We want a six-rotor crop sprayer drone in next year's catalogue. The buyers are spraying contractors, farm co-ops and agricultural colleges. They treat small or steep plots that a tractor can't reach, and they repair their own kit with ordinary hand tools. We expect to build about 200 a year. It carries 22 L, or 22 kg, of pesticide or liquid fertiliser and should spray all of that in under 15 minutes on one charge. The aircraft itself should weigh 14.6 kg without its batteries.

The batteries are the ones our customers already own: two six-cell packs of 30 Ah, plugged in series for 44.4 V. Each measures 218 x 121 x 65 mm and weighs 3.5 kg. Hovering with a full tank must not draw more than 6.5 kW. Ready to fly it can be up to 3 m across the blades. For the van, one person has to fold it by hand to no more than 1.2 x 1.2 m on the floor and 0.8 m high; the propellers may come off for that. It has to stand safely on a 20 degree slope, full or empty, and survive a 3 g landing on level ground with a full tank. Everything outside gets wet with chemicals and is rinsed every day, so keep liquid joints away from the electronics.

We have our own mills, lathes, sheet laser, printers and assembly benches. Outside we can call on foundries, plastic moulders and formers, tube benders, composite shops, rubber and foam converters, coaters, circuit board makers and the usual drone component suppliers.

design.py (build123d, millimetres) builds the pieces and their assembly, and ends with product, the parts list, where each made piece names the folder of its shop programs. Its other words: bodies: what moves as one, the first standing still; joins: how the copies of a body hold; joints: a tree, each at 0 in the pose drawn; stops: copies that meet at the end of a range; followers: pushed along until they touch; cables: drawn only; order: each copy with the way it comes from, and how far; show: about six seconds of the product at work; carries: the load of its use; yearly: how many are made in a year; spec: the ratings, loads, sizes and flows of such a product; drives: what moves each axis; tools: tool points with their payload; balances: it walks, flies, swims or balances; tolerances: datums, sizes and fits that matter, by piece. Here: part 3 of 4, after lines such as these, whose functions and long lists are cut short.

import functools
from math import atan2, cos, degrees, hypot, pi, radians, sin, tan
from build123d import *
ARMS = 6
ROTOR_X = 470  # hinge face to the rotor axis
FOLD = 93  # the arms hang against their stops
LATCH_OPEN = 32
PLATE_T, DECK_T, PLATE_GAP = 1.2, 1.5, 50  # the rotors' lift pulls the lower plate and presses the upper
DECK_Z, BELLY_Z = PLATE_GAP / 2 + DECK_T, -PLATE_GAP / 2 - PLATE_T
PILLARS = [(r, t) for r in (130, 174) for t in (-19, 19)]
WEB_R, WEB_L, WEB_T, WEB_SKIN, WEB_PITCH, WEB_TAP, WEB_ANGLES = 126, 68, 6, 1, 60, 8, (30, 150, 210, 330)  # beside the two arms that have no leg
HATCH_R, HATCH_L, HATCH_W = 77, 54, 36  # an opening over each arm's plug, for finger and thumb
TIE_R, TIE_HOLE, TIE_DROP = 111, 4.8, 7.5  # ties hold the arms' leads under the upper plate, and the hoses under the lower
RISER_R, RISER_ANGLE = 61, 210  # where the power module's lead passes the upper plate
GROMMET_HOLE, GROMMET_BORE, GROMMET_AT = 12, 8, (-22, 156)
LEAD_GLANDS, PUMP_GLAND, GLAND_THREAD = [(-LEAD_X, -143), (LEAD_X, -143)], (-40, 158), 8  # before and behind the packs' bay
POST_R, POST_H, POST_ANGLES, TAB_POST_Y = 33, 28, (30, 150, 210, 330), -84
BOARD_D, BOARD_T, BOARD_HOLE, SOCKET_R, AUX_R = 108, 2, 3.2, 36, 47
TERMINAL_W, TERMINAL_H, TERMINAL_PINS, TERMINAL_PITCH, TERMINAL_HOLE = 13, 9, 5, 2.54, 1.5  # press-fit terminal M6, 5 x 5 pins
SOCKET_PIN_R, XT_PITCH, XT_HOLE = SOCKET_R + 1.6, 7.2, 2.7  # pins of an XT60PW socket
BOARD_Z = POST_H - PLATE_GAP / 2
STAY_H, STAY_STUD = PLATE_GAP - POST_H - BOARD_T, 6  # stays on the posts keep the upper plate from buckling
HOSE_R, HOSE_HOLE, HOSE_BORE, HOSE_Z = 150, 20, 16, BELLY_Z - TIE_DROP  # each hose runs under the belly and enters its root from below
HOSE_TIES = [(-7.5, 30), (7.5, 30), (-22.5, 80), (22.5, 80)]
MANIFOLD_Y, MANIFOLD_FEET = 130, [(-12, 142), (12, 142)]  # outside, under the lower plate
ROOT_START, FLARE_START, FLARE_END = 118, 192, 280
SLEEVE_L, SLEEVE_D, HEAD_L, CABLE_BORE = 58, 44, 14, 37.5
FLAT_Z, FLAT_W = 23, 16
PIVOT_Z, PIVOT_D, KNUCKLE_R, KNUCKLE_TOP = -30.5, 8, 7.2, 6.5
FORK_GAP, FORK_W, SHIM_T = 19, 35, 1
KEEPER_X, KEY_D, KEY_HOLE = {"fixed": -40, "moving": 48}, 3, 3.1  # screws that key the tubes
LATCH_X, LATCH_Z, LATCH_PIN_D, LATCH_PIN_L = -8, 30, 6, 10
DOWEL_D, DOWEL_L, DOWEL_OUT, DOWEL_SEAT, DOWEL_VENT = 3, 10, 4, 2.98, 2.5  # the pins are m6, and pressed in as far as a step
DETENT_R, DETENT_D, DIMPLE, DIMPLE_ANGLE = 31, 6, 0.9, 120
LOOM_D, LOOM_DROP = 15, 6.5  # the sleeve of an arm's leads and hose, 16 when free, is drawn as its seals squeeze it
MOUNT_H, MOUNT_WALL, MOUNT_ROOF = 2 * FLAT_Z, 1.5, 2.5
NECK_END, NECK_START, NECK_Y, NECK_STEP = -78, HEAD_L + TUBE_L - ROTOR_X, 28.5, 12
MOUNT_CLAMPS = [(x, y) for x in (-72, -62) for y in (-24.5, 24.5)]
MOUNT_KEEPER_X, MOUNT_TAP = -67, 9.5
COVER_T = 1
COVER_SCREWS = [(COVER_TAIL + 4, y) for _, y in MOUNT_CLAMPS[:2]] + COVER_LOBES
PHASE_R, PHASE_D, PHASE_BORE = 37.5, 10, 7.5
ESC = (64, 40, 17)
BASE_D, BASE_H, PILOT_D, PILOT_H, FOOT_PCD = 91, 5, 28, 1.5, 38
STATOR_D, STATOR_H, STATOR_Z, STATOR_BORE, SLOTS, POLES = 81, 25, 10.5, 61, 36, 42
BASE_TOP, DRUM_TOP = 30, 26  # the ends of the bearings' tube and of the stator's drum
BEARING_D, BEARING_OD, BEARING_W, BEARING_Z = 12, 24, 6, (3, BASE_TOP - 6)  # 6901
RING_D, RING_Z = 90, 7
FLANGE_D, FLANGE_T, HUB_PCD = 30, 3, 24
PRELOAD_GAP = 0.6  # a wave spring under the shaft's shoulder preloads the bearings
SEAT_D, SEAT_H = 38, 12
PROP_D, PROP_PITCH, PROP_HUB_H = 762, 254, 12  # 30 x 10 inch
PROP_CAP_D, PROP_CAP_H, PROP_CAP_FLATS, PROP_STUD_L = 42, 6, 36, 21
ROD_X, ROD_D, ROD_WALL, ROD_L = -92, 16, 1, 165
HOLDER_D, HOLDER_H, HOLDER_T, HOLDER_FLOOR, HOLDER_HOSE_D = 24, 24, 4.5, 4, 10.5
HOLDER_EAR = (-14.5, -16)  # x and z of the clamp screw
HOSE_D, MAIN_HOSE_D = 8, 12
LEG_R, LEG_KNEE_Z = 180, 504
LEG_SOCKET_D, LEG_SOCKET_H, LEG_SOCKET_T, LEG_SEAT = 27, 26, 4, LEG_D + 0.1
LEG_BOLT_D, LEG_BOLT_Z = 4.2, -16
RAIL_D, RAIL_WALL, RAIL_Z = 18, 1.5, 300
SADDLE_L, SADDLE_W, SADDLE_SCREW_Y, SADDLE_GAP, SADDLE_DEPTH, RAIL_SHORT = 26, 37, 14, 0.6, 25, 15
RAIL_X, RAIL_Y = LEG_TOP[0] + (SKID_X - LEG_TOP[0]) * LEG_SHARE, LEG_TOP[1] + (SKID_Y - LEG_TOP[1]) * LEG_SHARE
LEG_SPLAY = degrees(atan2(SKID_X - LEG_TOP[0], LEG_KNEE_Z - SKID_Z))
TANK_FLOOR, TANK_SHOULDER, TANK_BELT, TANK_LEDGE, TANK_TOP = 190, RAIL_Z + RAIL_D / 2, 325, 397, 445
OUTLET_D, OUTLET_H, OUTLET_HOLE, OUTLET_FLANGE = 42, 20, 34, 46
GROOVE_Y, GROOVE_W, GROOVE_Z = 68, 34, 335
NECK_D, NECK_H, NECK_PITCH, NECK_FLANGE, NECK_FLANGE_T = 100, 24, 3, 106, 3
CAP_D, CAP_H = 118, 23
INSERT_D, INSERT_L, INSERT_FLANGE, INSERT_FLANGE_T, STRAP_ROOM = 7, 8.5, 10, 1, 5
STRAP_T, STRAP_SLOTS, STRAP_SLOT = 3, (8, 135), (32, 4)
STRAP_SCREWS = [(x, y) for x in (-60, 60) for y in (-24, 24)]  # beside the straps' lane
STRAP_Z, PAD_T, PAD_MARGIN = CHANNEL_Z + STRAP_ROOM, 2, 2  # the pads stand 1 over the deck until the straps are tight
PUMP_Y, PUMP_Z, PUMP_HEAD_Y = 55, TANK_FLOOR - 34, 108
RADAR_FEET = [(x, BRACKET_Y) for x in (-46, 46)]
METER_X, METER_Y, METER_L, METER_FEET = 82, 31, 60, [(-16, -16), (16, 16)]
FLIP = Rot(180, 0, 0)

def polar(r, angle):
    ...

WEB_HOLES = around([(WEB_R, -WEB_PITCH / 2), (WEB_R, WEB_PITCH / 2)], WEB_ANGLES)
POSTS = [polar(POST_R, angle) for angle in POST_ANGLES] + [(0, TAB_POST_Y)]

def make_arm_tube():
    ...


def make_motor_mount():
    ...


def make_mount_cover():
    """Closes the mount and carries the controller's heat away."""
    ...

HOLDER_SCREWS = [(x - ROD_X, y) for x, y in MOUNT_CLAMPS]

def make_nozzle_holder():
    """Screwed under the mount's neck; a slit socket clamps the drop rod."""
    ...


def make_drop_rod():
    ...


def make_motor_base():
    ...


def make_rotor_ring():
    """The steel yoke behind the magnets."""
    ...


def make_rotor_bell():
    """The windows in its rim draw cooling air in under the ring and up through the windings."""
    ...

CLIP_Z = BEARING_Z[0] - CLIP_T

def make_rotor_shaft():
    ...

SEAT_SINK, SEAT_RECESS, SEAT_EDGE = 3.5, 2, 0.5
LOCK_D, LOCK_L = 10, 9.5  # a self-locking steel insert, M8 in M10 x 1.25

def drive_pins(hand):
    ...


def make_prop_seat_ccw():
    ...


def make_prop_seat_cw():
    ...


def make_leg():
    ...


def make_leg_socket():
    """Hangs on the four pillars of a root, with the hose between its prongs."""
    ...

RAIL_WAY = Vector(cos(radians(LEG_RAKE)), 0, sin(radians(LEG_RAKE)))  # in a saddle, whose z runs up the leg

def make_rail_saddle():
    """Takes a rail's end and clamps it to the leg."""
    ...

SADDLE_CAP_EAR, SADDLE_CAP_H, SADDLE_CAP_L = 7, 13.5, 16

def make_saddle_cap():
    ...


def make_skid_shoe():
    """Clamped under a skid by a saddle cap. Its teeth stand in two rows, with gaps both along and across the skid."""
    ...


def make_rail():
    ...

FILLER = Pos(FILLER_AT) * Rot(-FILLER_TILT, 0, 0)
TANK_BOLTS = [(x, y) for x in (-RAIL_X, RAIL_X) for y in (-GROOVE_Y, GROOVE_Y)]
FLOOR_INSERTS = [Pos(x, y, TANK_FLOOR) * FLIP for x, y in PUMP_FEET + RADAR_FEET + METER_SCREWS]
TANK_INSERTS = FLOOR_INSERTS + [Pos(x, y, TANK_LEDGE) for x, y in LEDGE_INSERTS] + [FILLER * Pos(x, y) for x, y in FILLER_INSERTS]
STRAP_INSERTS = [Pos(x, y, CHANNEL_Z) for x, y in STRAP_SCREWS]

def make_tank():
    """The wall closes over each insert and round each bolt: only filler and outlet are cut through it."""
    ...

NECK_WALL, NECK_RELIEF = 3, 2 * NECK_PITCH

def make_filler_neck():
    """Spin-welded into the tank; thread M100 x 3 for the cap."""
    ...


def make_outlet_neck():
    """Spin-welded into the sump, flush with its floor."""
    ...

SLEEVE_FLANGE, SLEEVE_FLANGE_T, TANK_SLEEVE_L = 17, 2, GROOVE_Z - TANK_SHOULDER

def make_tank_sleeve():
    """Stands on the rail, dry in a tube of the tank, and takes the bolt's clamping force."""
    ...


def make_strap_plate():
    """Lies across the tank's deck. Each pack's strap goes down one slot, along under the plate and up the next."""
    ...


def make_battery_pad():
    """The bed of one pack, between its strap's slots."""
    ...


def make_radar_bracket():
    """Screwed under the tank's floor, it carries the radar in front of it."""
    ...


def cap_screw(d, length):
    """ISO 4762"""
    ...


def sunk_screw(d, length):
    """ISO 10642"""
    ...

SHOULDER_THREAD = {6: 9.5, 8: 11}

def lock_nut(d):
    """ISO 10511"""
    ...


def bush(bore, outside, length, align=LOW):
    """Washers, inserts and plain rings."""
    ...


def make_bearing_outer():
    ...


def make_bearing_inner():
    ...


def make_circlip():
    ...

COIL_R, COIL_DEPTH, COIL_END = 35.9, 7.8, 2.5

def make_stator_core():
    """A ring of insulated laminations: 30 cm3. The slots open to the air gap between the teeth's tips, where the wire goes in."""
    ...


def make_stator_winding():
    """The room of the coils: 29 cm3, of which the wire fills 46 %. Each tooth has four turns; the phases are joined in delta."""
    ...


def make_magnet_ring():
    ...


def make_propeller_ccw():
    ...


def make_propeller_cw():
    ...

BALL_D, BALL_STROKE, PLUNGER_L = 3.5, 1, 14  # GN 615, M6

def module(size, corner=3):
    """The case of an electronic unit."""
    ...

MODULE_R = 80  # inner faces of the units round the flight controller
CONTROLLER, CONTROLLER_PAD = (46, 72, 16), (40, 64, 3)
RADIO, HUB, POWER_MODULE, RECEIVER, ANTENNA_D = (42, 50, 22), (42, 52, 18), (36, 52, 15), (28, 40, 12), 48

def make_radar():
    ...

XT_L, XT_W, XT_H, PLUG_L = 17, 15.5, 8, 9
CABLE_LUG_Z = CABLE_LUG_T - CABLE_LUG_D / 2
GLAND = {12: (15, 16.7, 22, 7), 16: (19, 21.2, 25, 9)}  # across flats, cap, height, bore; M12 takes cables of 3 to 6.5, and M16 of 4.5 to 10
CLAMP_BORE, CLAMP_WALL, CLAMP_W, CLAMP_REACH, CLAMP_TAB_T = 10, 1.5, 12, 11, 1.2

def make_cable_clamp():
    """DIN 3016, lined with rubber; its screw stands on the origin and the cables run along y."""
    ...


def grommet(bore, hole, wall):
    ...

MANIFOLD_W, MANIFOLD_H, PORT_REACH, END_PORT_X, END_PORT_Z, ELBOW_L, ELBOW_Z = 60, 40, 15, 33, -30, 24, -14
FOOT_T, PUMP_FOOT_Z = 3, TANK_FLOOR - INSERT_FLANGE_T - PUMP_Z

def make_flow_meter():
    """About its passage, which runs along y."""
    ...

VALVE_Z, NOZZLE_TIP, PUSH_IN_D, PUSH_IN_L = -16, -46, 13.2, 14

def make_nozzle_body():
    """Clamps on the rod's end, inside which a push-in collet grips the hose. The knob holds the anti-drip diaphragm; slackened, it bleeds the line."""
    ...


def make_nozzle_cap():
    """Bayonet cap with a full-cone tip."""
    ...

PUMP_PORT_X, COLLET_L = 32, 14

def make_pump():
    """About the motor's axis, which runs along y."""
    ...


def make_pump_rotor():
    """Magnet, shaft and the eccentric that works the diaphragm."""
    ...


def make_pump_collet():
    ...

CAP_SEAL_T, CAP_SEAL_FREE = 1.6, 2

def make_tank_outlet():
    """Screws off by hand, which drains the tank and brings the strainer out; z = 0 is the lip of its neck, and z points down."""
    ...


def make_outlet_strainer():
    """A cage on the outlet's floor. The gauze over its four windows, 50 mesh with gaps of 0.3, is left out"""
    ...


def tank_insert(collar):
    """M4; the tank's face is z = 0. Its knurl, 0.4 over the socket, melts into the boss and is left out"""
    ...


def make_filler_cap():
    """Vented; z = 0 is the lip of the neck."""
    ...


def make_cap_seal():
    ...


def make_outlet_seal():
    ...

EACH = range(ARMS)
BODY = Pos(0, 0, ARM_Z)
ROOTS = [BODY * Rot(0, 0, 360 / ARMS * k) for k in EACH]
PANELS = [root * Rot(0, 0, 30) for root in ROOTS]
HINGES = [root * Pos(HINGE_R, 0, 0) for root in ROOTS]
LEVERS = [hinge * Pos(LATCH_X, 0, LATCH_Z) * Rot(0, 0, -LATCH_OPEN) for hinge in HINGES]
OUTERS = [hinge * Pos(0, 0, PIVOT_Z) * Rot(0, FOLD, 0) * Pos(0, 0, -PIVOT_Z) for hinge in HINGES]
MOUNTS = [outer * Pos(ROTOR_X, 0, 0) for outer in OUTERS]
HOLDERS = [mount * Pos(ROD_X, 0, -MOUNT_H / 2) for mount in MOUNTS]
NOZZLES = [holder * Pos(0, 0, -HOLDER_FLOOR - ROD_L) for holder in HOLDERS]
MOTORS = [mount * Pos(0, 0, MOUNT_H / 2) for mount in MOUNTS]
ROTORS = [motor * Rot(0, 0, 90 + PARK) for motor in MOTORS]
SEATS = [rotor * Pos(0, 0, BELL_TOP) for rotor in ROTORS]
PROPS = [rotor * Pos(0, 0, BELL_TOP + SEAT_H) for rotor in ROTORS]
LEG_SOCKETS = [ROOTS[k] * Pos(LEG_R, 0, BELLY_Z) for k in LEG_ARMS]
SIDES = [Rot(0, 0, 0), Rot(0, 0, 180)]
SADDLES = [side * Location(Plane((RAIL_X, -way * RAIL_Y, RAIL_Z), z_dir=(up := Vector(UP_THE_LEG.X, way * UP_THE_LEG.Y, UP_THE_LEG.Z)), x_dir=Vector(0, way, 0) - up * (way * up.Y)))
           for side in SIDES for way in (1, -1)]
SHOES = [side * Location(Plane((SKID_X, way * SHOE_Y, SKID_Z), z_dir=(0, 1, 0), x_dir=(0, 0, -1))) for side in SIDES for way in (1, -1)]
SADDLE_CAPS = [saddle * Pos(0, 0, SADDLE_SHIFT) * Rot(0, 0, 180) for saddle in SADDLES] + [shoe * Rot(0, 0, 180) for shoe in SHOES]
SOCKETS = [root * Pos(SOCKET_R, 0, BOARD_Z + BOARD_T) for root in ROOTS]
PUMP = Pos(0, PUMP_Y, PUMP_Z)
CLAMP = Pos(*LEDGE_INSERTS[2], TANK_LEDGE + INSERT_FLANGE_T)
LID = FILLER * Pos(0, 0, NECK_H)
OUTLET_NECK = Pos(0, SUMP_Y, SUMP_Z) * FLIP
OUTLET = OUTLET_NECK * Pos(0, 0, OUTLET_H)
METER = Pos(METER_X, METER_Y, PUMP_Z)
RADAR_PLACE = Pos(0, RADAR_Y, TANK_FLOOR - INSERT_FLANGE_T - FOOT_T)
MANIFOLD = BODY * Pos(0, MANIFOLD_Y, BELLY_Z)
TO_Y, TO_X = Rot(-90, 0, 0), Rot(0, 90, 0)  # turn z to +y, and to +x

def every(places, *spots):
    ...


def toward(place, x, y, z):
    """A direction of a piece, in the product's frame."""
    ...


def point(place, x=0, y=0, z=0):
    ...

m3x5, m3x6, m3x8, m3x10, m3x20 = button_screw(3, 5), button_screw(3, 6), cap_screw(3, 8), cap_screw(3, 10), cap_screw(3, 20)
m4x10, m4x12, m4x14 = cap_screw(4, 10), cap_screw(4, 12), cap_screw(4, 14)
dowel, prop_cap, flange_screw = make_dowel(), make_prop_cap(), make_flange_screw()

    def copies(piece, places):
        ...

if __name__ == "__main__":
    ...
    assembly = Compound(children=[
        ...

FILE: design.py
        *copies(m3x5, every(OUTERS, (KEEPER_X["moving"], 0, FLAT_Z), (ROTOR_X + MOUNT_KEEPER_X, 0, FLAT_Z))),  # Tube key screw
        *copies(make_arm_tube(), every(OUTERS, (HEAD_L, 0, 0))),  # Arm tube
        *copies(make_motor_mount(), MOUNTS),  # Motor mount
        *copies(grommet(PHASE_BORE, PHASE_D, MOUNT_ROOF), every(MOTORS, (-PHASE_R, 0, -MOUNT_ROOF))),  # Phase grommet
        *copies(m3x20, every(MOUNTS, *[(x, y, NECK_STEP) for x, y in MOUNT_CLAMPS])),  # Mount clamp screw
        *copies(make_mount_cover(), every(MOUNTS, (0, 0, -MOUNT_H / 2 - COVER_T))),  # Mount cover
        *copies(m3x6, every(MOUNTS, *[Pos(x, y, -MOUNT_H / 2 - COVER_T) * FLIP for x, y in COVER_SCREWS])),  # Cover screw
        *copies(module(ESC), every(MOUNTS, (0, 0, -MOUNT_H / 2))),  # Speed controller
        *copies(make_nozzle_holder(), HOLDERS),  # Nozzle holder
        *copies(m3x10, every(HOLDERS, *[Pos(x, y, -HOLDER_T) * FLIP for x, y in HOLDER_SCREWS])),  # Holder screw
        *copies(m3x10, every(HOLDERS, Pos(HOLDER_EAR[0], 5, HOLDER_EAR[1]) * TO_Y)),  # Rod clamp screw
        *copies(make_drop_rod(), every(HOLDERS, (0, 0, -HOLDER_FLOOR))),  # Drop rod
        *copies(make_nozzle_body(), NOZZLES),  # Nozzle body
        *copies(make_nozzle_cap(), NOZZLES),  # Nozzle cap
        *copies(make_motor_base(), MOTORS),  # Motor base
        *copies(m4x10, every(MOTORS, *[Pos(*polar(FOOT_PCD / 2, 45 + 90 * i), -MOUNT_ROOF) * FLIP for i in range(4)])),  # Motor screw
        *copies(make_stator_core(), every(MOTORS, (0, 0, STATOR_Z))),  # Stator core
        *copies(make_stator_winding(), every(MOTORS, (0, 0, STATOR_Z))),  # Stator winding
        *copies(make_bearing_outer(), every(MOTORS, *[(0, 0, z) for z in BEARING_Z])),  # Bearing outer ring
        *copies(make_bearing_inner(), every(MOTORS, *[(0, 0, z) for z in BEARING_Z])),  # Bearing inner ring
        *copies(make_rotor_shaft(), ROTORS),  # Rotor shaft
        *copies(bush(12.2, 15.6, PRELOAD_GAP), every(ROTORS, (0, 0, BASE_TOP))),  # Bearing wave spring
        *copies(make_circlip(), every(ROTORS, (0, 0, CLIP_Z))),  # Circlip
        *copies(make_rotor_bell(), ROTORS),  # Rotor bell
        *copies(make_rotor_ring(), every(ROTORS, (0, 0, RING_Z))),  # Rotor ring
        *copies(make_magnet_ring(), every(ROTORS, (0, 0, STATOR_Z))),  # Magnet ring
        *copies(make_prop_seat_ccw(), SEATS[::2]),  # Bright propeller seat
        *copies(make_prop_seat_cw(), SEATS[1::2]),  # Black propeller seat
        *copies(bush(8, LOCK_D, LOCK_L), every(SEATS, (0, 0, SEAT_RECESS))),  # Locking insert
        *copies(cap_screw(3, 14), every(SEATS, *[(*polar(HUB_PCD / 2, 90 * i), SEAT_H - SEAT_SINK) for i in range(4)])),  # Seat screw
        *copies(dowel, [seat * Pos(x, y, SEAT_H + DOWEL_OUT - DOWEL_L) for k, seat in enumerate(SEATS) for x, y in drive_pins("cw" if k % 2 else "ccw")]),  # Drive pin
        *copies(make_propeller_ccw(), PROPS[::2]),  # Propeller CCW
        *copies(make_propeller_cw(), PROPS[1::2]),  # Propeller CW
        *copies(prop_cap, every(PROPS[::2], (0, 0, PROP_HUB_H))),  # Bright propeller cap
        *copies(prop_cap, every(PROPS[1::2], (0, 0, PROP_HUB_H))),  # Black propeller cap
        *copies(make_leg_socket(), LEG_SOCKETS),  # Leg socket
        *copies(m4x14, every(LEG_SOCKETS, *[Pos(r - LEG_R, t, -LEG_SOCKET_T) * FLIP for r, t in PILLARS])),  # Socket screw
        *copies(make_leg(), SIDES),  # Leg
        *copies(cap_screw(4, 35), every(LEG_SOCKETS, Pos(LEG_SOCKET_D / 2, 0, LEG_BOLT_Z) * TO_X)),  # Leg bolt
        *copies(lock_nut(4), every(LEG_SOCKETS, Pos(-LEG_SOCKET_D / 2, 0, LEG_BOLT_Z) * TO_X * FLIP)),  # Leg nut
        *copies(make_rail(), every(SIDES, (RAIL_X, 0, RAIL_Z))),  # Rail
        *copies(make_rail_saddle(), SADDLES),  # Rail saddle
        *copies(make_skid_shoe(), SHOES),  # Skid shoe
        *copies(make_saddle_cap(), SADDLE_CAPS),  # Saddle cap
        *copies(m4x14, every(SADDLE_CAPS, *[Pos(SADDLE_CAP_EAR - 1, y, 0) * TO_X for y in (-SADDLE_SCREW_Y, SADDLE_SCREW_Y)])),  # Saddle screw
        make_tank(),  # Tank-1

        FILLER * make_filler_neck(),  # Filler neck-1
        LID * make_filler_cap(),  # Filler cap-1
        LID * Pos(0, 0, CAP_SEAL_T - CAP_SEAL_FREE) * make_cap_seal(),  # Cap seal-1
        *copies(make_tank_sleeve(), [Pos(x, y, GROOVE_Z) for x, y in TANK_BOLTS]),  # Tank sleeve
        *copies(bush(5.3, 10, 1), [Pos(x, y, GROOVE_Z + SLEEVE_FLANGE_T) for x, y in TANK_BOLTS]),  # Tank washer
        *copies(cap_screw(5, 55), [Pos(x, y, GROOVE_Z + SLEEVE_FLANGE_T + 1) for x, y in TANK_BOLTS]),  # Tank bolt
        *copies(lock_nut(5), [Pos(x, y, RAIL_Z - RAIL_D / 2) * FLIP for x, y in TANK_BOLTS]),  # Tank nut
        *copies(tank_insert(INSERT_FLANGE_T), TANK_INSERTS),  # Tank insert
        *copies(tank_insert(STRAP_ROOM), STRAP_INSERTS),  # Strap plate insert
        Pos(0, 0, STRAP_Z) * make_strap_plate(),  # Strap plate-1
        *copies(sunk_screw(4, 16), [Pos(x, y, STRAP_Z + STRAP_T) for x, y in STRAP_SCREWS]),  # Strap plate screw
        *copies(make_battery_pad(), every(SIDES, (0, 0, STRAP_Z + STRAP_T))),  # Battery pad
        CLAMP * make_cable_clamp(),  # Cable clamp-1
        CLAMP * Pos(0, 0, CLAMP_TAB_T) * m4x10,  # Cable clamp screw-1
        OUTLET_NECK * make_outlet_neck(),  # Outlet neck-1
        OUTLET * make_tank_outlet(),  # Tank outlet-1
        OUTLET * Pos(0, 0, CAP_SEAL_T) * make_outlet_strainer(),  # Outlet strainer-1
        OUTLET * Pos(0, 0, CAP_SEAL_T - CAP_SEAL_FREE) * make_outlet_seal(),  # Outlet seal-1
        METER * make_flow_meter(),  # Flow meter-1
        PUMP * make_pump(),  # Pump-1
        PUMP * make_pump_rotor(),  # Pump rotor-1
        *copies(make_pump_collet(), [Pos(0, PUMP_HEAD_Y, PUMP_Z) * side * Pos(PUMP_PORT_X, 0, 0) * TO_X for side in SIDES]),  # Pump collet
        Pos(0, 0, TANK_FLOOR - INSERT_FLANGE_T - FOOT_T) * make_radar_bracket(),  # Radar bracket-1
        RADAR_PLACE * FLIP * make_radar(),  # Terrain radar-1
        *copies(m4x12, every([RADAR_PLACE], *[Pos(x, 0, -FOOT_T) * FLIP for x, _ in RADAR_FEET])),  # Radar screw
        *copies(lock_nut(4), every([RADAR_PLACE], *[(x, 0, FOOT_T) for x, _ in RADAR_FEET])),  # Radar nut
        *copies(m4x12, every(FLOOR_INSERTS, (0, 0, INSERT_FLANGE_T + FOOT_T))),  # Pump screw
    ])


# ======================================================================== Product
def made(folder, material, finish, **more):
    return {"folder": folder, "material": material, "finish": finish, **more}


def bought(name, finish, grams, material=None, **more):
    return {"bought": name, "finish": finish, "grams": grams, **({"material": material} if material else {}), **more}


def thread(male, d, pitch, z0, z1, x=0, y=0):
    return {"male": male, "d": d, "pitch": pitch, "from": [x, y, z0], "to": [x, y, z1]}


def stock(name):
    return {"bought": name, "finish": "stainless steel"}


AL75, AL61 = "aluminium 7075-T6", "aluminium 6061-T6"
BLACK, RED, CARBON, CASE = "#1c1c1f anodised aluminium", "#b3202c anodised aluminium", "#26282c plastic", "black plastic"
STATOR, NOZZLE = "wound stator 81 x 25, 36 slots, laminations 0.35, 100 rpm/V, 44.4 V 3000 W", "full-cone nozzle with 100-mesh tip strainer, anti-drip valve, 8 mm push-in and rod clamp, 0.33 L/min"
PUMP_UNIT, PLUNGER = "diaphragm pump with brushless motor, driver and pressure cut-out, 44.4 V 60 W, 5 L/min, 8 bar", "spring ball plunger GN 615 M6 x 14, 11 to 18 N, with thread lock"
OUTLET_UNIT = "tank outlet M42 x 3 with 50-mesh strainer and swivel elbow, 12 mm push-in"
PIECES = {
    "Canopy": made("canopy", "ABS", "#e0244c plastic"),
    "Canopy lug": made("canopy_lug", "ABS", "#e0244c plastic"),
    "Rim gasket": made("rim_gasket", "rubber EPDM", "black rubber"),
    "Root collar": made("root_collar", "rubber EPDM", "black rubber"),
    "Lower plate": made("lower_plate", AL75, BLACK),
    "Upper plate": made("upper_plate", AL75, BLACK),
    "Pillar": made("pillar", AL61, "aluminium"),
    "Hub web": made("hub_web", AL61, "aluminium"),
    "Power board": made("power_board", "FR4", "green plastic"),
    "Arm root": made("arm_root", "aluminium A356", "#26282c paint"),
    "Fixed hinge half": made("fixed_hinge", AL75, BLACK),
    "Moving hinge half": made("moving_hinge", AL75, BLACK),
    **{name: made("hinge_seal", "rubber EPDM", "black rubber") for name in ("Root seal", "Tube seal")},
    "Latch lever": made("latch_lever", AL75, BLACK),
    "Arm tube": made("arm_tube", AL61, "#343538 anodised aluminium"),
    "Motor mount": made("motor_mount", AL75, BLACK),
    "Mount cover": made("mount_cover", "aluminium 5052-H32", BLACK),
    "Nozzle holder": made("nozzle_holder", AL61, BLACK),
    "Drop rod": made("drop_rod", AL61, BLACK),
    "Motor base": made("motor_base", AL61, RED),
    "Rotor shaft": made("rotor_shaft", "stainless steel 303", "stainless steel"),
    "Rotor bell": made("rotor_bell", AL61, RED),
    "Rotor ring": made("rotor_ring", "mild steel S235", "blackened steel"),  # the finish is black zinc flake
    # Bright seats and caps go with the counter-clockwise propellers, black ones with the clockwise. The pins keep drag off the caps, so all are right hand.
    "Bright propeller seat": made("prop_seat_ccw", AL61, "aluminium", threads=[thread(False, LOCK_D, 1.25, SEAT_RECESS, SEAT_H)]),
    "Black propeller seat": made("prop_seat_cw", AL61, BLACK, threads=[thread(False, LOCK_D, 1.25, SEAT_RECESS, SEAT_H)]),
    **{name: made("prop_cap", AL75, finish, threads=[thread(True, 8, 1.25, -PROP_STUD_L, 3 - PROP_HUB_H)])
       for name, finish in (("Bright propeller cap", "aluminium"), ("Black propeller cap", BLACK))},
    "Leg socket": made("leg_socket", AL75, BLACK),
    "Leg": made("leg", AL61, BLACK),
    "Rail": made("rail", AL61, BLACK),
    "Rail saddle": made("rail_saddle", AL61, BLACK),
    "Saddle cap": made("saddle_cap", AL61, BLACK),
    "Skid shoe": made("skid_shoe", AL75, BLACK),
    "Tank": made("tank", "HDPE", "#eef0f4 plastic"),
    "Filler neck": made("filler_neck", "HDPE", "#eef0f4 plastic", threads=[thread(True, NECK_D, NECK_PITCH, NECK_FLANGE_T + NECK_RELIEF, NECK_H)]),
    "Cap seal": made("cap_seal", "rubber EPDM", "black rubber"),
    "Outlet neck": made("outlet_neck", "HDPE", "#eef0f4 plastic", threads=[thread(True, OUTLET_D, NECK_PITCH, NECK_FLANGE_T + NECK_RELIEF, OUTLET_H)]),
    "Outlet seal": made("outlet_seal", "rubber EPDM", "black rubber"),
    "Tank sleeve": made("tank_sleeve", AL61, BLACK),
    "Battery pad": made("battery_pad", "foam", "black rubber"),
    "Strap plate": made("strap_plate", "phenolic laminate", CARBON),
    "Radar bracket": made("radar_bracket", "aluminium 5052-H32", BLACK),
    "Propeller CCW": bought("carbon propeller 30 x 10 inch, counter-clockwise, pin holes on 24", "#3a3c40 plastic", 105, "carbon"),
    "Propeller CW": bought("carbon propeller 30 x 10 inch, clockwise, pin holes on 31", "#3a3c40 plastic", 105, "carbon"),
    "Locking insert": bought("self-locking thread insert M8 in M10 x 1.25, stainless, with nylon locking element", "stainless steel", 2, "stainless steel 303",
                             threads=[thread(True, LOCK_D, 1.25, 0, LOCK_L), thread(False, 8, 1.25, 0, LOCK_L)]),
    "Stator core": bought(STATOR, "steel", 231, "electrical steel M270-35A"),
    "Stator winding": bought(STATOR, "copper", 122, "copper"),
    "Magnet ring": bought("rotor magnet set, 42 poles, N45SH, 82 x 87 x 25", "nickel", 98, "neodymium"),
    "Bearing outer ring": {"bought": "BEARING 6901"},
    "Bearing inner ring": {"bought": "BEARING 6901"},
    "Bearing wave spring": bought("wave spring washer 12.2 x 15.6, 1.4 high when free, 40 N at 0.6, stainless", "stainless steel", 0.2, "stainless spring steel 301"),
    "Circlip": bought("circlip DIN 471 12 x 1, stainless", "stainless steel", 0.5, "stainless spring steel 301", flexible=True),
    "Speed controller": bought("potted field-oriented speed controller 44.4 V 80 A, supply current limited to 55 A", CASE, 75),
    "Nozzle body": bought(NOZZLE, CASE, 22, "acetal (POM)"),
    "Nozzle cap": bought(NOZZLE, "#f2cf1d plastic", 5, "acetal (POM)"),
    "Detent plunger": bought(PLUNGER, "stainless steel", 1.7, "stainless steel 303", threads=[thread(True, DETENT_D, 1, 0, PLUNGER_L)]),
    "Detent ball": bought(PLUNGER, "stainless steel", 0.17, "stainless steel 420"),
    "Pivot bolt": bought("shoulder screw ISO 7379 8 x 35 M6, grade 12.9, zinc flake", "zinc steel", 21, "alloy steel 42CrMo4",
                         threads=[thread(True, 6, 1, -FORK_W, -FORK_W - SHOULDER_THREAD[PIVOT_D])]),
    "Latch pin": bought("shoulder screw ISO 7379 6 x 10 M5, grade 12.9, zinc flake", "zinc steel", 6, "alloy steel 42CrMo4",
                        threads=[thread(True, 5, 0.8, -LATCH_PIN_L, -LATCH_PIN_L - SHOULDER_THREAD[LATCH_PIN_D])]),
    **{name: bought("dowel pin ISO 8734 3 m6 x 10, hardened and ground, stainless", "stainless steel", 0.5, "stainless steel 420") for name in ("Latch stop pin", "Drive pin")},
    "Pivot shim": bought("flanged plain bush 8 x 10 x 8, flange 14 x 1, acetal", CASE, 0.4, "acetal (POM)"),
    "Latch bush": bought("flanged plain bush 6 x 8 x 8, flange 12 x 1, acetal", CASE, 0.3, "acetal (POM)"),
    **{name: bought("flanged button screw ISO 7380-2 M4 x 10, stainless", "stainless steel", 1.6, "stainless steel 304", threads=[thread(True, 4, 0.7, 0, -10)])
       for name in ("Deck screw", "Belly screw", "Manifold screw")},
    "Canopy screw": bought("knurled socket screw M3 x 8, head 10 x 3, stainless", "stainless steel", 2.2, "stainless steel 303", threads=[thread(True, 3, 0.5, 0, -8)]),
    "Latch wave washer": stock("DIN137 M6"),
    "Lug insert": {"bought": "INSERT M3x5"},
    "Grommet": bought("grommet 8 x 12 x 1.5, EPDM", "black rubber", 0.6, "rubber EPDM"),
    "Hose grommet": bought("grommet 16 x 20 x 1.2, EPDM", "black rubber", 1, "rubber EPDM"),
    "Cable tie": bought("push-mount cable tie 3.6, for a 4.8 hole", CASE, 0.5, "PA6", flexible=True),
    "Cable gland": {"bought": "GLAND M16", "finish": CASE},
    "Gland nut": bought("gland lock nut M16 x 1.5, polyamide", CASE, 0.7, "PA6", threads=[thread(False, 16, 1.5, 0, 5)]),
    "Pump lead gland": {"bought": "GLAND M12", "finish": CASE},
    "Pump lead gland nut": bought("gland lock nut M12 x 1.5, polyamide", CASE, 0.5, "PA6", threads=[thread(False, 12, 1.5, 0, 5)]),
    "Cable clamp": bought("rubber-lined cable clamp DIN 3016, 10 x 12", "black rubber", 4, "stainless steel 304"),
    "Phase grommet": bought("grommet 7.5 x 10 x 2.5, EPDM", "black rubber", 0.4, "rubber EPDM"),
    "Board post": bought("hexagon spacer M3 x 28, aluminium", "aluminium", 1.5, AL61, threads=[thread(False, 3, 0.5, 0, POST_H)]),
    "Deck stay": bought("hexagon spacer M3 x 20, male and female, aluminium", "aluminium", 1.4, AL61,
                        threads=[thread(True, 3, 0.5, 0, -STAY_STUD), thread(False, 3, 0.5, STAY_H, STAY_H - 8)]),
    "Arm socket": bought("XT60PW board socket, keyed, 60 A", "#e8b220 plastic", 4),
    "Arm plug": bought("XT60 plug, keyed, 60 A", "#e8b220 plastic", 4),
    "Red battery plug": bought("anti-spark bullet plug 8 mm, shrouded pin, 200 A, 350 A for 30 s, red", "#d8323c plastic", 16),
    "Black battery plug": bought("bullet plug 8 mm, socket, 200 A, 350 A for 30 s, black", CASE, 16),
    "Battery terminal": bought("press-fit board terminal M6, 25 pins, 350 A, tinned brass", "nickel", 12, "brass C360", threads=[thread(False, 6, 1, TERMINAL_H, 1)]),
    "Cable lug": bought("tubular cable lug 16 mm2 M6, tinned copper, with shrink sleeve", "nickel", 8, "copper"),
    "Antenna stand": bought("self-adhesive antenna stand, 34 high, plastic", CASE, 8, "ABS"),
    "Damping pad": bought("self-adhesive damping pad 40 x 64 x 3", "dark grey rubber", 2, "foam"),
    "Flight controller": bought("spraying flight controller 5 V 5 W, with gyros and barometer", "#4a4e57 paint", 85),
    "Radio unit": bought("fan-cooled radio and video unit 12 V 6 W", CASE, 70),
    "Satellite antenna": bought("RTK satellite antenna with compass 5 V 1 W", CASE, 45),
    "Bus hub": bought("CAN bus hub 12 V 1 W", CASE, 40),
    "Power module": bought("power module 44.4 V to 12 V and 5 V, 40 W, fused", CASE, 40),
    "Receiver": bought("control receiver 5 V 1 W", CASE, 15),
    "Terrain radar": bought("millimetre-wave terrain radar 12 V 2 W", CASE, 80),
    "Manifold": bought("push-in manifold, M16 to 6 x 8 mm, 10 bar", CASE, 40, "PBT-GF30",
                       threads=[thread(False, 16, 1.5, -MANIFOLD_H, 9 - MANIFOLD_H)] + [thread(False, 4, 0.7, 0, -10, x, y - MANIFOLD_Y) for x, y in MANIFOLD_FEET]),
    "Manifold elbow": bought("swivel push-in elbow M16 to 12 mm with bonded seal, 10 bar", CASE, 12, "PBT-GF30", threads=[thread(True, 16, 1.5, 0, 6)]),
    "Flow meter": bought("pulse flow meter 5 V, 0.2 to 6 L/min", "white plastic", 30, "PA6"),
    "Pump": bought(PUMP_UNIT, CASE, 290, "PP"),
    "Pump rotor": bought(PUMP_UNIT, "steel", 60, "steel"),
    "Pump collet": bought(PUMP_UNIT, "#2a7de0 plastic", 4, "acetal (POM)"),
    "Tank outlet": bought(OUTLET_UNIT, CASE, 20, "PP", threads=[thread(False, OUTLET_D, NECK_PITCH, NECK_FLANGE_T + NECK_RELIEF - OUTLET_H, CAP_SEAL_T)]),
    "Outlet strainer": bought(OUTLET_UNIT, "white plastic", 4, "PP"),
    **{name: bought(f"heat-set insert M4, knurled 7.4 x 8.5, collar 10 x {collar}, stainless", "stainless steel", grams, "stainless steel 316", threads=[thread(False, 4, 0.7, collar, -INSERT_L)])
       for name, collar, grams in (("Tank insert", INSERT_FLANGE_T, 2.4), ("Strap plate insert", STRAP_ROOM, 4.6))},
    "Filler cap": bought("vented tank cap M100 x 3", "#1f6fc4 plastic", 65, "PP", threads=[thread(False, NECK_D, NECK_PITCH, CAP_SEAL_T + 7 - CAP_H, CAP_SEAL_T)]),
    # Screws that go into metal take medium thread lock, and through bolts have nylon-insert nuts
    **{name: stock(size) for size, names in {
        "ISO7380 M3x5": ["Root key screw", "Tube key screw"],
        "ISO7380 M3x6": ["Cover screw"],
        "ISO7380 M6x8": ["Terminal screw"],
        "ISO10642 M4x16": ["Strap plate screw"],
        "ISO4762 M3x8": ["Post screw", "Stay screw", "Web screw"],
        "ISO4762 M3x10": ["Holder screw", "Rod clamp screw"],
        "ISO4762 M3x14": ["Seat screw"],
        "ISO4762 M3x20": ["Mount clamp screw"],
        "ISO4762 M4x10": ["Root clamp screw", "Tube clamp screw", "Motor screw", "Cable clamp screw"],
        "ISO4762 M4x12": ["Pump screw", "Radar screw"],
        "ISO4762 M4x14": ["Socket screw", "Saddle screw"],
        "ISO4762 M4x35": ["Leg bolt"],
        "ISO4762 M5x55": ["Tank bolt"],
        "ISO7089 M5": ["Tank washer"],
        "ISO7089 M6": ["Pivot washer"],
        "ISO10511 M4": ["Leg nut", "Radar nut"],
        "ISO10511 M5": ["Tank nut"],
        "ISO10511 M6": ["Pivot nut"]}.items() for name in names},
}


def nth(piece, k, each=1):
    """The copies of a piece that belong to arm k."""
    return [f"{piece}-{k * each + i + 1}" for i in range(each)]


def one(piece, k=0):
    return f"{piece}-{k + 1}"


def handed(k, even, odd):
    return one(odd if k % 2 else even, k // 2)


def seat_of(k):
    return handed(k, "Bright propeller seat", "Black propeller seat")


def propeller_of(k):
    return handed(k, "Propeller CCW", "Propeller CW")


def cap_of(k):
    return handed(k, "Bright propeller cap", "Black propeller cap")


def set_of(k, counts):
    return [name for piece, each in counts.items() for name in nth(piece, k, each)]


BODIES, JOINTS, JOINS, STOPS, FOLLOWERS, DRIVES = {"frame": []}, [], [], [], [], []
for k in EACH:
    arm, rotor, latch, detent, fold = (f"{name} {k + 1}" for name in ("arm", "rotor", "latch", "detent", "fold"))
    BODIES[arm] = set_of(k, {"Moving hinge half": 1, "Tube seal": 1, "Pivot shim": 2, "Tube clamp screw": 2, "Tube key screw": 2, "Arm tube": 1, "Motor mount": 1, "Phase grommet": 1, "Mount clamp screw": 4, "Mount cover": 1,
                             "Cover screw": 4, "Speed controller": 1, "Nozzle holder": 1, "Holder screw": 4, "Rod clamp screw": 1, "Drop rod": 1, "Nozzle body": 1,
                             "Nozzle cap": 1, "Motor base": 1, "Motor screw": 4, "Stator core": 1, "Stator winding": 1, "Bearing outer ring": 2})
    BODIES[rotor] = [seat_of(k), propeller_of(k), cap_of(k)] + set_of(k, {"Rotor shaft": 1, "Bearing inner ring": 2, "Circlip": 1, "Rotor bell": 1, "Rotor ring": 1,
                                                                          "Magnet ring": 1, "Seat screw": 4, "Drive pin": 2, "Locking insert": 1, "Bearing wave spring": 1})
    BODIES[latch] = set_of(k, {"Latch lever": 1, "Latch bush": 1, "Detent plunger": 1})
    BODIES[detent] = [one("Detent ball", k)]
    JOINTS += [
        {"name": fold, "type": "hinge", "on": "frame", "moves": arm, "at": point(HINGES[k], z=PIVOT_Z), "axis": toward(HINGES[k], 0, -1, 0), "range": [0, FOLD],
         "holds_by": [one("Latch lever", k), one("Moving hinge half", k)]},
        {"name": latch, "type": "hinge", "on": "frame", "moves": latch, "at": point(LEVERS[k]), "axis": [0, 0, 1], "range": [0, LATCH_OPEN], "after": {fold: FOLD},
         "holds_by": [one("Latch wave washer", k), one("Latch lever", k)]},
        {"name": detent, "type": "slide", "on": latch, "moves": detent, "at": point(LEVERS[k], DETENT_R), "axis": [0, 0, 1], "range": [0, BALL_STROKE]},
        {"name": rotor, "type": "hinge", "on": arm, "moves": rotor, "at": point(MOTORS[k]), "axis": toward(MOTORS[k], 0, 0, 1), "after": {f"fold {j + 1}": FOLD for j in EACH}}]
    STOPS += [{"joint": fold, "at": at, "between": [one("Moving hinge half", k), one("Fixed hinge half", k)]} for at in (0, FOLD)]
    STOPS += [{"joint": latch, "at": at, "between": [one("Latch lever", k), one("Latch stop pin", k)]} for at in (0, LATCH_OPEN)]
    FOLLOWERS.append({"joint": detent, "between": [one("Detent ball", k), one("Moving hinge half", k)], "toward": -1})
    # 100 rpm/V gives 0.095 N m per ampere in the phases: 37 A rated, 68 A peak; 4,300 rpm at full throttle
    DRIVES.append({"joint": rotor, "by": [one("Stator core", k), one("Magnet ring", k)], "rated": 3.5, "peak": 6.5, "speed": 4300 * 6, "brake": False})
    JOINS += [[one(a, k), one(b, k), how] for a, b, how in (
        ("Fixed hinge half", "Arm root", "clamp"), ("Moving hinge half", "Arm tube", "clamp"), ("Motor mount", "Arm tube", "clamp"), ("Nozzle holder", "Drop rod", "clamp"),
        ("Nozzle body", "Drop rod", "clamp"), ("Speed controller", "Mount cover", "glue"), ("Stator core", "Motor base", "glue"), ("Phase grommet", "Motor mount", "snap"),
        ("Rotor ring", "Rotor bell", "press"), ("Rotor ring", "Rotor bell", "glue"), ("Magnet ring", "Rotor ring", "glue"), ("Circlip", "Rotor shaft", "snap"), ("Latch stop pin", "Fixed hinge half", "press"),
        ("Lug insert", "Canopy lug", "press"), ("Arm plug", "Arm socket", "press"), ("Root collar", "Arm root", "glue"), ("Latch bush", "Latch lever", "press"),
        ("Root seal", "Fixed hinge half", "glue"), ("Tube seal", "Moving hinge half", "glue"))]
    JOINS += [[one("Canopy lug", k), "Canopy-1", "glue"], [one("Rim gasket", k), "Lower plate-1", "glue"], [one("Arm socket", k), "Power board-1", "solder"]]
    JOINS += [[one("Hose grommet", k), "Lower plate-1", "snap"], [one("Cable tie", k), "Upper plate-1", "snap"]]
    JOINS += [[shim, one("Moving hinge half", k), "press"] for shim in nth("Pivot shim", k, 2)]
    JOINS += [[pillar, one("Arm root", k), "glue"] for pillar in nth("Pillar", k, 4)]
    JOINS += [[ring, one("Motor base", k), "press"] for ring in nth("Bearing outer ring", k, 2)]
    JOINS += [[ring, one("Rotor shaft", k), "glue"] for ring in nth("Bearing inner ring", k, 2)]
    JOINS += [[pin, seat_of(k), "press"] for pin in nth("Drive pin", k, 2)]

BODIES["cap"], BODIES["pump rotor"] = ["Filler cap-1", "Cap seal-1"], ["Pump rotor-1"]
JOINTS += [
    {"name": "cap", "type": "screw", "on": "frame", "moves": "cap", "at": point(LID), "axis": toward(LID, 0, 0, 1), "pitch": NECK_PITCH, "range": [0, 1800], "comes_out": True},
    {"name": "pump", "type": "hinge", "on": "frame", "moves": "pump rotor", "at": point(PUMP), "axis": [0, 1, 0]}]
DRIVES.append({"joint": "pump", "by": ["Pump-1", "Pump rotor-1"], "rated": 0.15, "peak": 0.3, "speed": 3200 * 6, "brake": False})
DECK_UNITS = ["Radio unit-1", "Antenna stand-1", "Bus hub-1", "Power module-1", "Receiver-1"]
INSERTS = dict(zip(nth("Tank insert", 0, len(TANK_INSERTS)) + nth("Strap plate insert", 0, len(STRAP_INSERTS)), TANK_INSERTS + STRAP_INSERTS))
BELLY_RING, DECK_RING = nth("Grommet", 0, 2)
BELLY_TIES = [one("Cable tie", ARMS + i) for i in range(len(HOSE_TIES))]
JOINS += [[unit, "Upper plate-1", "glue"] for unit in DECK_UNITS + ["Damping pad-1"]]
JOINS += [["Flight controller-1", "Damping pad-1", "glue"], ["Satellite antenna-1", "Antenna stand-1", "glue"]]
JOINS += [["Cap seal-1", "Filler cap-1", "press"], ["Outlet seal-1", "Tank outlet-1", "press"], [DECK_RING, "Upper plate-1", "snap"]]
JOINS += [[clip, "Lower plate-1", "snap"] for clip in [BELLY_RING, *BELLY_TIES]]
JOINS += [[terminal, "Power board-1", "press"] for terminal in nth("Battery terminal", 0, 2)]
JOINS += [[bed, "Strap plate-1", "glue"] for bed in nth("Battery pad", 0, 2)]
JOINS += [[neck, "Tank-1", "weld"] for neck in ("Filler neck-1", "Outlet neck-1")]
JOINS += [[insert, "Tank-1", "press"] for insert in INSERTS]  # pressed in hot
for i in range(4):
    JOINS.append([one("Rail saddle", i), one("Rail", i // 2), "glue"])

# ---- Order of assembly
UP, DOWN, OUT, IN = (0, 0, 1), (0, 0, -1), (1, 0, 0), (-1, 0, 0)


def put(names, way=None, travel=0, place=BODY):
    names = [names] if isinstance(names, str) else names
    return {"put": names, "from": toward(place, *way), "travel": travel} if way else {"put": names}


def group(name, *steps):
    return {"group": name, "steps": list(steps)}


def root_steps(k):
    at = ROOTS[k]
    return [group(f"root {k + 1}", put(one("Arm root", k)), put(nth("Pillar", k, 4), UP, 55), put(one("Root collar", k), UP, 60),
                  put(one("Fixed hinge half", k), OUT, 60, at), put(one("Root seal", k), OUT, 20, at), put(one("Root key screw", k), UP, 10), put(nth("Root clamp screw", k, 2), UP, 30), put(one("Latch stop pin", k), UP, 10)),
            put(f"@root {k + 1}", UP, 80)]


def outer_arm_steps(k):
    at, n = OUTERS[k], k + 1
    bearings = list(zip(nth("Bearing outer ring", k, 2), nth("Bearing inner ring", k, 2)))
    keys = nth("Tube key screw", k, 2)
    return [
        group(f"bell {n}", put(one("Rotor bell", k)), put(one("Rotor ring", k), DOWN, 10, at), put(one("Magnet ring", k), DOWN, 30, at), put(one("Rotor shaft", k), DOWN, 50, at),
              put(seat_of(k), UP, 10, at), put(nth("Seat screw", k, 4), UP, 20, at), put(nth("Drive pin", k, 2), UP, 10, at), put(one("Locking insert", k), UP, 15, at)),
        group(f"motor {n}", put(one("Motor base", k)), put(list(bearings[0]), DOWN, 15, at), put(list(bearings[1]), UP, 10, at),
              put([one("Stator core", k), one("Stator winding", k)], UP, 30, at), put(one("Bearing wave spring", k), UP, 10, at),
              put(f"@bell {n}", UP, 40, at), put(one("Circlip", k), DOWN, 10, at)),
        group(f"cover {n}", put(one("Mount cover", k)), put(one("Speed controller", k), UP, 10, at)),
        group(f"outer arm {n}", put(one("Motor mount", k)), put(one("Phase grommet", k), UP, 10, at), put(f"@motor {n}", UP, 10, at), put(nth("Motor screw", k, 4), DOWN, 55, at),
              put(one("Arm tube", k), IN, 35, at), put(keys[1], UP, 10, at), put(nth("Mount clamp screw", k, 4), UP, 35, at),
              put(one("Moving hinge half", k), IN, 50, at), put(one("Tube seal", k), IN, 20, at), put(keys[0], UP, 10, at), put(nth("Tube clamp screw", k, 2), UP, 30, at),
              put(nth("Pivot shim", k, 2)[0], (0, 1, 0), 12, at), put(nth("Pivot shim", k, 2)[1], (0, -1, 0), 12, at),
              put(f"@cover {n}", DOWN, 25, at), put(nth("Cover screw", k, 4), DOWN, 10, at),
              put(one("Nozzle holder", k), DOWN, 10, at), put(nth("Holder screw", k, 4), DOWN, 15, at)),
        put(f"@outer arm {n}", OUT, 350, HINGES[k]),
        put(one("Pivot bolt", k), (0, 1, 0), 50, HINGES[k]), put(one("Pivot washer", k), (0, -1, 0), 15, HINGES[k]), put(one("Pivot nut", k), (0, -1, 0), 15, HINGES[k]),
        group(f"lever {n}", put(one("Latch lever", k)), put(one("Latch bush", k), DOWN, 12), put([one("Detent plunger", k), one("Detent ball", k)], UP, 15)),
        put(f"@lever {n}", UP, 15), put(one("Latch wave washer", k), UP, 10), put(one("Latch pin", k), UP, 25),
        # The arm's leads are drawn through the root; the plug goes in, and the tie is closed, through the hatch above them
        {"put": [one("Arm plug", k)], "path": [toward(ROOTS[k], 10, 0, 0), [0, 0, 60]]}]


def nozzle_steps(k):
    """Rod and nozzle come up from under the tank, and are pushed home."""
    at = OUTERS[k]
    pushed = lambda names, *moves: {"put": names, "path": [toward(at, *move) for move in moves]}
    return [pushed([one("Drop rod", k)], (0, 0, HOLDER_FLOOR - HOLDER_H - 1), (100, 0, 0), (0, 0, -130)), put(one("Rod clamp screw", k), (0, 1, 0), 20, at),
            pushed([one("Nozzle body", k), one("Nozzle cap", k)], (0, 0, -PUSH_IN_L - 0.5), (70, 0, 0))]


def rail_steps(i):
    saddles, down_the_leg = (2 * i, 2 * i + 1), Vector(sin(radians(LEG_SPLAY)), 0, -cos(radians(LEG_SPLAY)))
    steps = [group(f"rail {i + 1}", put(one("Rail", i)), *[put(one("Rail saddle", j), -RAIL_WAY, 20, SADDLES[j]) for j in saddles]),
             {"put": [f"@rail {i + 1}"], "path": [toward(SIDES[i], *(down_the_leg * 90)), toward(SIDES[i], 80, 0, 35)]}]
    for j in saddles:
        steps += [put(one("Saddle cap", j), OUT, 15, SADDLE_CAPS[j]), put(nth("Saddle screw", j, 2), OUT, 20, SADDLE_CAPS[j])]
    return steps


WEB_SCREWS = len(WEB_HOLES)
ORDER = [
    put("Lower plate-1"), put([BELLY_RING, *nth("Hose grommet", 0, ARMS)], UP, 10), put(BELLY_TIES, DOWN, 10),
    put([*nth("Cable gland", 0, 2), "Pump lead gland-1"], DOWN, 12), put([*nth("Gland nut", 0, 2), "Pump lead gland nut-1"], UP, 10),
    put("Manifold-1", DOWN, 10), put(nth("Manifold screw", 0, 2), UP, 15), put("Manifold elbow-1", DOWN, 15),
    put(nth("Board post", 0, len(POSTS)), UP, 25), put(nth("Post screw", 0, len(POSTS)), DOWN, 12),
    group("board", put("Power board-1"), put(nth("Arm socket", 0, ARMS), UP, 10), put(nth("Battery terminal", 0, 2), UP, 10)), put("@board", UP, 10),
    put(nth("Deck stay", 0, len(POSTS)), UP, 10), put(nth("Cable lug", 0, 2), UP, 15), put(nth("Terminal screw", 0, 2), UP, 15),
    *[step for k in EACH for step in root_steps(k)],
    put(nth("Belly screw", 0, 8), DOWN, 15), put(nth("Leg socket", 0, 4), DOWN, 10), put(nth("Socket screw", 0, 16), DOWN, 30),
    put(nth("Hub web", 0, len(WEB_ANGLES)), UP, 60), put(nth("Web screw", 0, WEB_SCREWS), DOWN, 12),
    group("deck", put("Upper plate-1"), put(DECK_RING, UP, 10), put(nth("Cable tie", 0, ARMS), DOWN, 10)), put("@deck", UP, 20),
    put(nth("Deck screw", 0, 4 * ARMS), UP, 15), put(nth("Stay screw", 0, len(POSTS)), UP, 15), put(nth("Web screw", 1, WEB_SCREWS), UP, 12),
    put(["Damping pad-1", *DECK_UNITS], UP, 10), put(["Flight controller-1", "Satellite antenna-1"], UP, 10),
    put(nth("Leg", 0, 2), DOWN, 30),
    *[step for i, at in enumerate(LEG_SOCKETS) for step in (put(one("Leg bolt", i), OUT, 40, at), put(one("Leg nut", i), IN, 12, at))],
    *[step for i in range(len(SHOES)) for step in (put(one("Skid shoe", i), DOWN, 15), put(one("Saddle cap", len(SADDLES) + i), UP, 15),
                                                   put(nth("Saddle screw", len(SADDLES) + i, 2), UP, 20))],
    *[step for k in EACH for step in outer_arm_steps(k)],
    put(["Red battery plug-1", "Black battery plug-1"], (0, -1, 0), 60), put(nth("Rim gasket", 0, ARMS), UP, 60),
    *[group(f"lug {k + 1}", put(one("Canopy lug", k)), put(one("Lug insert", k), DOWN, 10)) for k in EACH],
    group("canopy", put("Canopy-1"), *[put(f"@lug {k + 1}", (-0.5, 0, -0.866), 25, PANELS[k]) for k in EACH]),
    put("@canopy", UP, 90), put(nth("Canopy screw", 0, ARMS), DOWN, 12),
    group("outlet", put(["Tank outlet-1", "Outlet strainer-1"]), put("Outlet seal-1", UP, 70)),
    group("radar", put("Radar bracket-1"), put("Terrain radar-1", DOWN, 10), put(nth("Radar screw", 0, 2), DOWN, 20), put(nth("Radar nut", 0, 2), UP, 12)),
    group("tank", put("Tank-1"), *[put(insert, UP, 15, at) for insert, at in INSERTS.items()],
          put("Filler neck-1", UP, 10, FILLER), put("Outlet neck-1", DOWN, 10), put("@outlet", DOWN, 65), put(nth("Tank sleeve", 0, 4), UP, 35),
          put("Strap plate-1", UP, 10), put(nth("Strap plate screw", 0, len(STRAP_SCREWS)), UP, 20), put(nth("Battery pad", 0, 2), UP, 10),
          put(["Pump-1", "Pump rotor-1", *nth("Pump collet", 0, 2)], DOWN, 20), put("@radar", DOWN, 20), put("Flow meter-1", DOWN, 20), put(nth("Pump screw", 0, len(FLOOR_INSERTS)), DOWN, 20)),
    put("@tank", DOWN, 480), *rail_steps(0), *rail_steps(1), put(nth("Tank washer", 0, 4), UP, 10), put(nth("Tank bolt", 0, 4), UP, 60), put(nth("Tank nut", 0, 4), DOWN, 15),
    put("Cable clamp-1", UP, 10), put("Cable clamp screw-1", UP, 15),
    group("cap", put("Filler cap-1"), put("Cap seal-1", DOWN, 25, FILLER)), put("@cap", UP, 25, FILLER),
    *[step for k in EACH for step in nozzle_steps(k)],
    *[put(propeller_of(k), UP, 90, OUTERS[k]) for k in EACH], *[put(cap_of(k), UP, 25, OUTERS[k]) for k in EACH]]

# ---- Cables and hoses
WORLD, HUB_LINE, POWER_LINE = Location(), BODY * Rot(0, 0, 150), BODY * Rot(0, 0, RISER_ANGLE)
FORE, AFT = (0, -1, 0), (0, 1, 0)
POWER_D, PAIR_R, TIE_Z = 4, 2.05, PLATE_GAP / 2 - TIE_DROP
LEAD_BEND, MAIN_HOSE_BEND = BOARD_Z + BOARD_T + TERMINAL_H + CABLE_LUG_Z - BELLY_Z - GLAND_THREAD, METER_X - PUMP_PORT_X - COLLET_L
# Over the hinge an arm's leads and hose share a smooth rubber sleeve, tied to them at its end in the root. It lies low in the bores, 24 from the pivot, so that its way shortens by only 39 as the arm is raised;
# it then slides into the outer tube, where the lay of the bundle opens from a radius of 6.5 to 10.
LOOM_REACH, LAY_STEP, LAY_STEPS = 40, 20, 14
IN_LOOM = {"hose": (0, -3.2), "plus": (PAIR_R, 3.1), "minus": (-PAIR_R, 3.1), "signal": (5.2, 0.2)}


def cable(d, finish, *stations):
    """A station: body, place, point and direction in that place."""
    return {"d": d, "finish": finish, "through": [[body, point(place, *at), toward(place, *way)] for body, place, at, way in stations]}


def over_hinge(k, y=0, z=0):
    """Out of the root, over the open hinge in a free arc, and into the tube."""
    return ([("frame", HINGES[k], (x, y, z - LOOM_DROP), OUT) for x in (-LOOM_REACH, -12)]
            + [(f"arm {k + 1}", OUTERS[k], (x, y, z - LOOM_DROP), OUT) for x in (12, LOOM_REACH - LAY_STEP / 2)])


def through_arm(k, y, z):
    """Over the hinge, and along the outer tube in slack turns; a step is a quarter of a turn."""
    lay = [polar(LOOM_DROP, 90 * i - 90) for i in range(1, LAY_STEPS)]
    return over_hinge(k, y, z) + [(f"arm {k + 1}", OUTERS[k], (LOOM_REACH + LAY_STEP * i, y + a, z + b), (LAY_STEP, -b * pi / 2, a * pi / 2)) for i, (a, b) in enumerate(lay, 1)]


def twisted(k, side):
    """One of an arm's pair, from its plug through the tie and along the root, a quarter of a turn a step."""
    start, steps = SOCKET_R + XT_L + PLUG_L, 12
    step = (TIE_R - start) / 2
    fall = (IN_LOOM["plus"][1] - LOOM_DROP - TIE_Z) / (steps - 2)
    stations = [("frame", SOCKETS[k], (XT_L + PLUG_L, side * XT_PITCH / 2, XT_H / 2), OUT)]
    for i in range(1, steps + 1):
        a, b = polar(side * PAIR_R, 90 * i)
        z, rise = {1: (TIE_Z - 4, 6), 2: (TIE_Z, 0)}.get(i, (TIE_Z + fall * (i - 2), fall))
        stations.append(("frame", ROOTS[k], (start + step * i, a, z + b), (step, -b * pi / 2, rise + a * pi / 2)))
    return stations


def under_belly(k):
    """An arm's hose, in one length from the manifold up through the floor of its root."""
    root, side = ROOTS[k], 1 if k in (0, 1, 5) else -1
    if k in (1, 2):
        return [("frame", MANIFOLD, (side * END_PORT_X, 0, END_PORT_Z), (side, 0, 0)), ("frame", root, (HOSE_R, 0, BELLY_Z), UP), ("frame", root, (HOSE_R + 28, 0, 2), OUT)]
    x, y = HOSE_TIES[3 if k in (0, 3) else 1]
    return [("frame", MANIFOLD, (side * x, -PORT_REACH, -TIE_DROP), FORE), ("frame", BODY, (side * x, y, HOSE_Z), FORE), ("frame", root, (HOSE_R - 50, 0, HOSE_Z), OUT),
            ("frame", root, (HOSE_R - 18.2, 0, HOSE_Z), OUT), ("frame", root, (HOSE_R, 0, BELLY_Z + PLATE_T / 2), (1, 0, 1.1)), ("frame", root, (HOSE_R + 28, 0, -13), OUT)]

def arm_cables(k):
    arm, root, mount = f"arm {k + 1}", ROOTS[k], MOUNTS[k]
    port = CONTROLLER[0] / 2 if k % 3 == 0 else CONTROLLER[1] / 2 / sin(radians(60))
    esc_end, esc_top = -ESC[0] / 2, ESC[2] - MOUNT_H / 2
    power = [cable(POWER_D, colour, *twisted(k, side), *through_arm(k, *IN_LOOM[pole]), (arm, mount, (ROD_X - 25, side * 3, 10), OUT),
                   (arm, mount, (NECK_START - 12, side * 5, 5), (1, 0, -0.3)), (arm, mount, (esc_end, side * 9, esc_top - 4), OUT))
             for side, pole, colour in ((1, "plus", "red rubber"), (-1, "minus", "black rubber"))]
    signal = cable(2.5, "black rubber", ("frame", root, (port, 0, DECK_Z + 10), OUT), ("frame", root, (HATCH_R, 0, DECK_Z), (1, 0, -0.5)), ("frame", root, (TIE_R, 0, TIE_Z + 2.8), OUT),
                   ("frame", root, (HOSE_R - 10, 3, TIE_Z + 3), (1, 0.15, -0.05)), ("frame", root, (FLARE_START, 7, TIE_Z - 6), (1, 0, -0.15)), *through_arm(k, *IN_LOOM["signal"]),
                   (arm, mount, (ROD_X, 10, 3), (1, 0, -0.1)), (arm, mount, (esc_end, 14, esc_top - 4), OUT))
    phases = [cable(3, "black rubber", (arm, mount, (x + 9, y, esc_top), UP), (arm, mount, (x, y, MOUNT_H / 2 - 4), UP), (arm, mount, (x, y, MOUNT_H / 2 + STATOR_Z - COIL_END), UP))
              for x, y in ((-PHASE_R - 2, 0), (-PHASE_R + 1, 1.8), (-PHASE_R + 1, -1.8))]
    hose = cable(HOSE_D, "clear", *under_belly(k), ("frame", root, (FLARE_END, 0, IN_LOOM["hose"][1] - LOOM_DROP), OUT), *through_arm(k, *IN_LOOM["hose"]),
                 (arm, mount, (ROD_X - 27, 0, 4), OUT), (arm, mount, (ROD_X, 0, -MOUNT_H / 2), DOWN), (arm, NOZZLES[k], (0, 0, 0), DOWN))
    return [*power, signal, *phases, hose, cable(LOOM_D, "black rubber", *over_hinge(k))]


def deck_cable(angle, t):
    """From a unit's inner face to the flight controller."""
    at, (x, y) = BODY * Rot(0, 0, angle), polar(1, angle)
    reach = (CONTROLLER[0] / 2 + t * y * (1 if x > 0 else -1)) / abs(x)
    return cable(3, "black rubber", ("frame", at, (MODULE_R, t, DECK_Z + 8), IN), ("frame", at, (reach, t, DECK_Z + 8), IN))


def from_hub(x, y):
    """From the bus hub over the deck's edge and out through the grommet. x and y: the place in the bundle."""
    gx, gy = GROMMET_AT
    return [("frame", HUB_LINE, (100 + 2 * x, -HUB[1] / 2, DECK_Z + 8 + y), FORE), ("frame", BODY, (gx - 10 - x, gy - 25 + x, DECK_Z + 7 + y), (0.5, 0.8, -0.2)),
            *[("frame", BODY, (gx - x, gy + y, z), DOWN) for z in (15 - PLATE_GAP / 2, BELLY_Z - 12)],
            ("frame", BODY, (-42 - x, 139 + y, -64 + x), (-0.85, -0.45, -0.25)), ("frame", BODY, (-80 - x / 2, 122 + y, -74 + x), (-0.9, -0.1, -0.4))]


def through_gland(x, y, d):
    return [("frame", BODY, (x, y, BELLY_Z + GLAND_THREAD), DOWN), ("frame", BODY, (x, y, BELLY_Z - GLAND[d][2]), DOWN)]


def down_the_tank(x, z):
    """From under the body, through the clamp beside the filler, to under the tank. x and z: the place in the clamp."""
    lane, height = x - CLAMP_REACH, CLAMP_BORE / 2 + CLAMP_WALL + z
    return [("frame", CLAMP, (lane, -30 + z, 70), DOWN), ("frame", CLAMP, (lane, -CLAMP_W / 2, height), AFT), ("frame", CLAMP, (lane, CLAMP_W / 2, height), AFT),
            ("frame", CLAMP, (lane, 36 + z / 2, height - 5), (0, 0.9, -0.45)), ("frame", CLAMP, (lane, 77 + z, -82), DOWN), ("frame", CLAMP, (lane + 7, z, -160 - z), (0.1, -0.7, -0.7))]


def supply_cable(*stations):
    """12 V, round the deck. A station: angle, radius and offset along the tangent."""
    return cable(3, "red rubber", *[("frame", BODY * Rot(0, 0, angle), (r, t, DECK_Z + 8), AFT) for angle, r, t in stations])
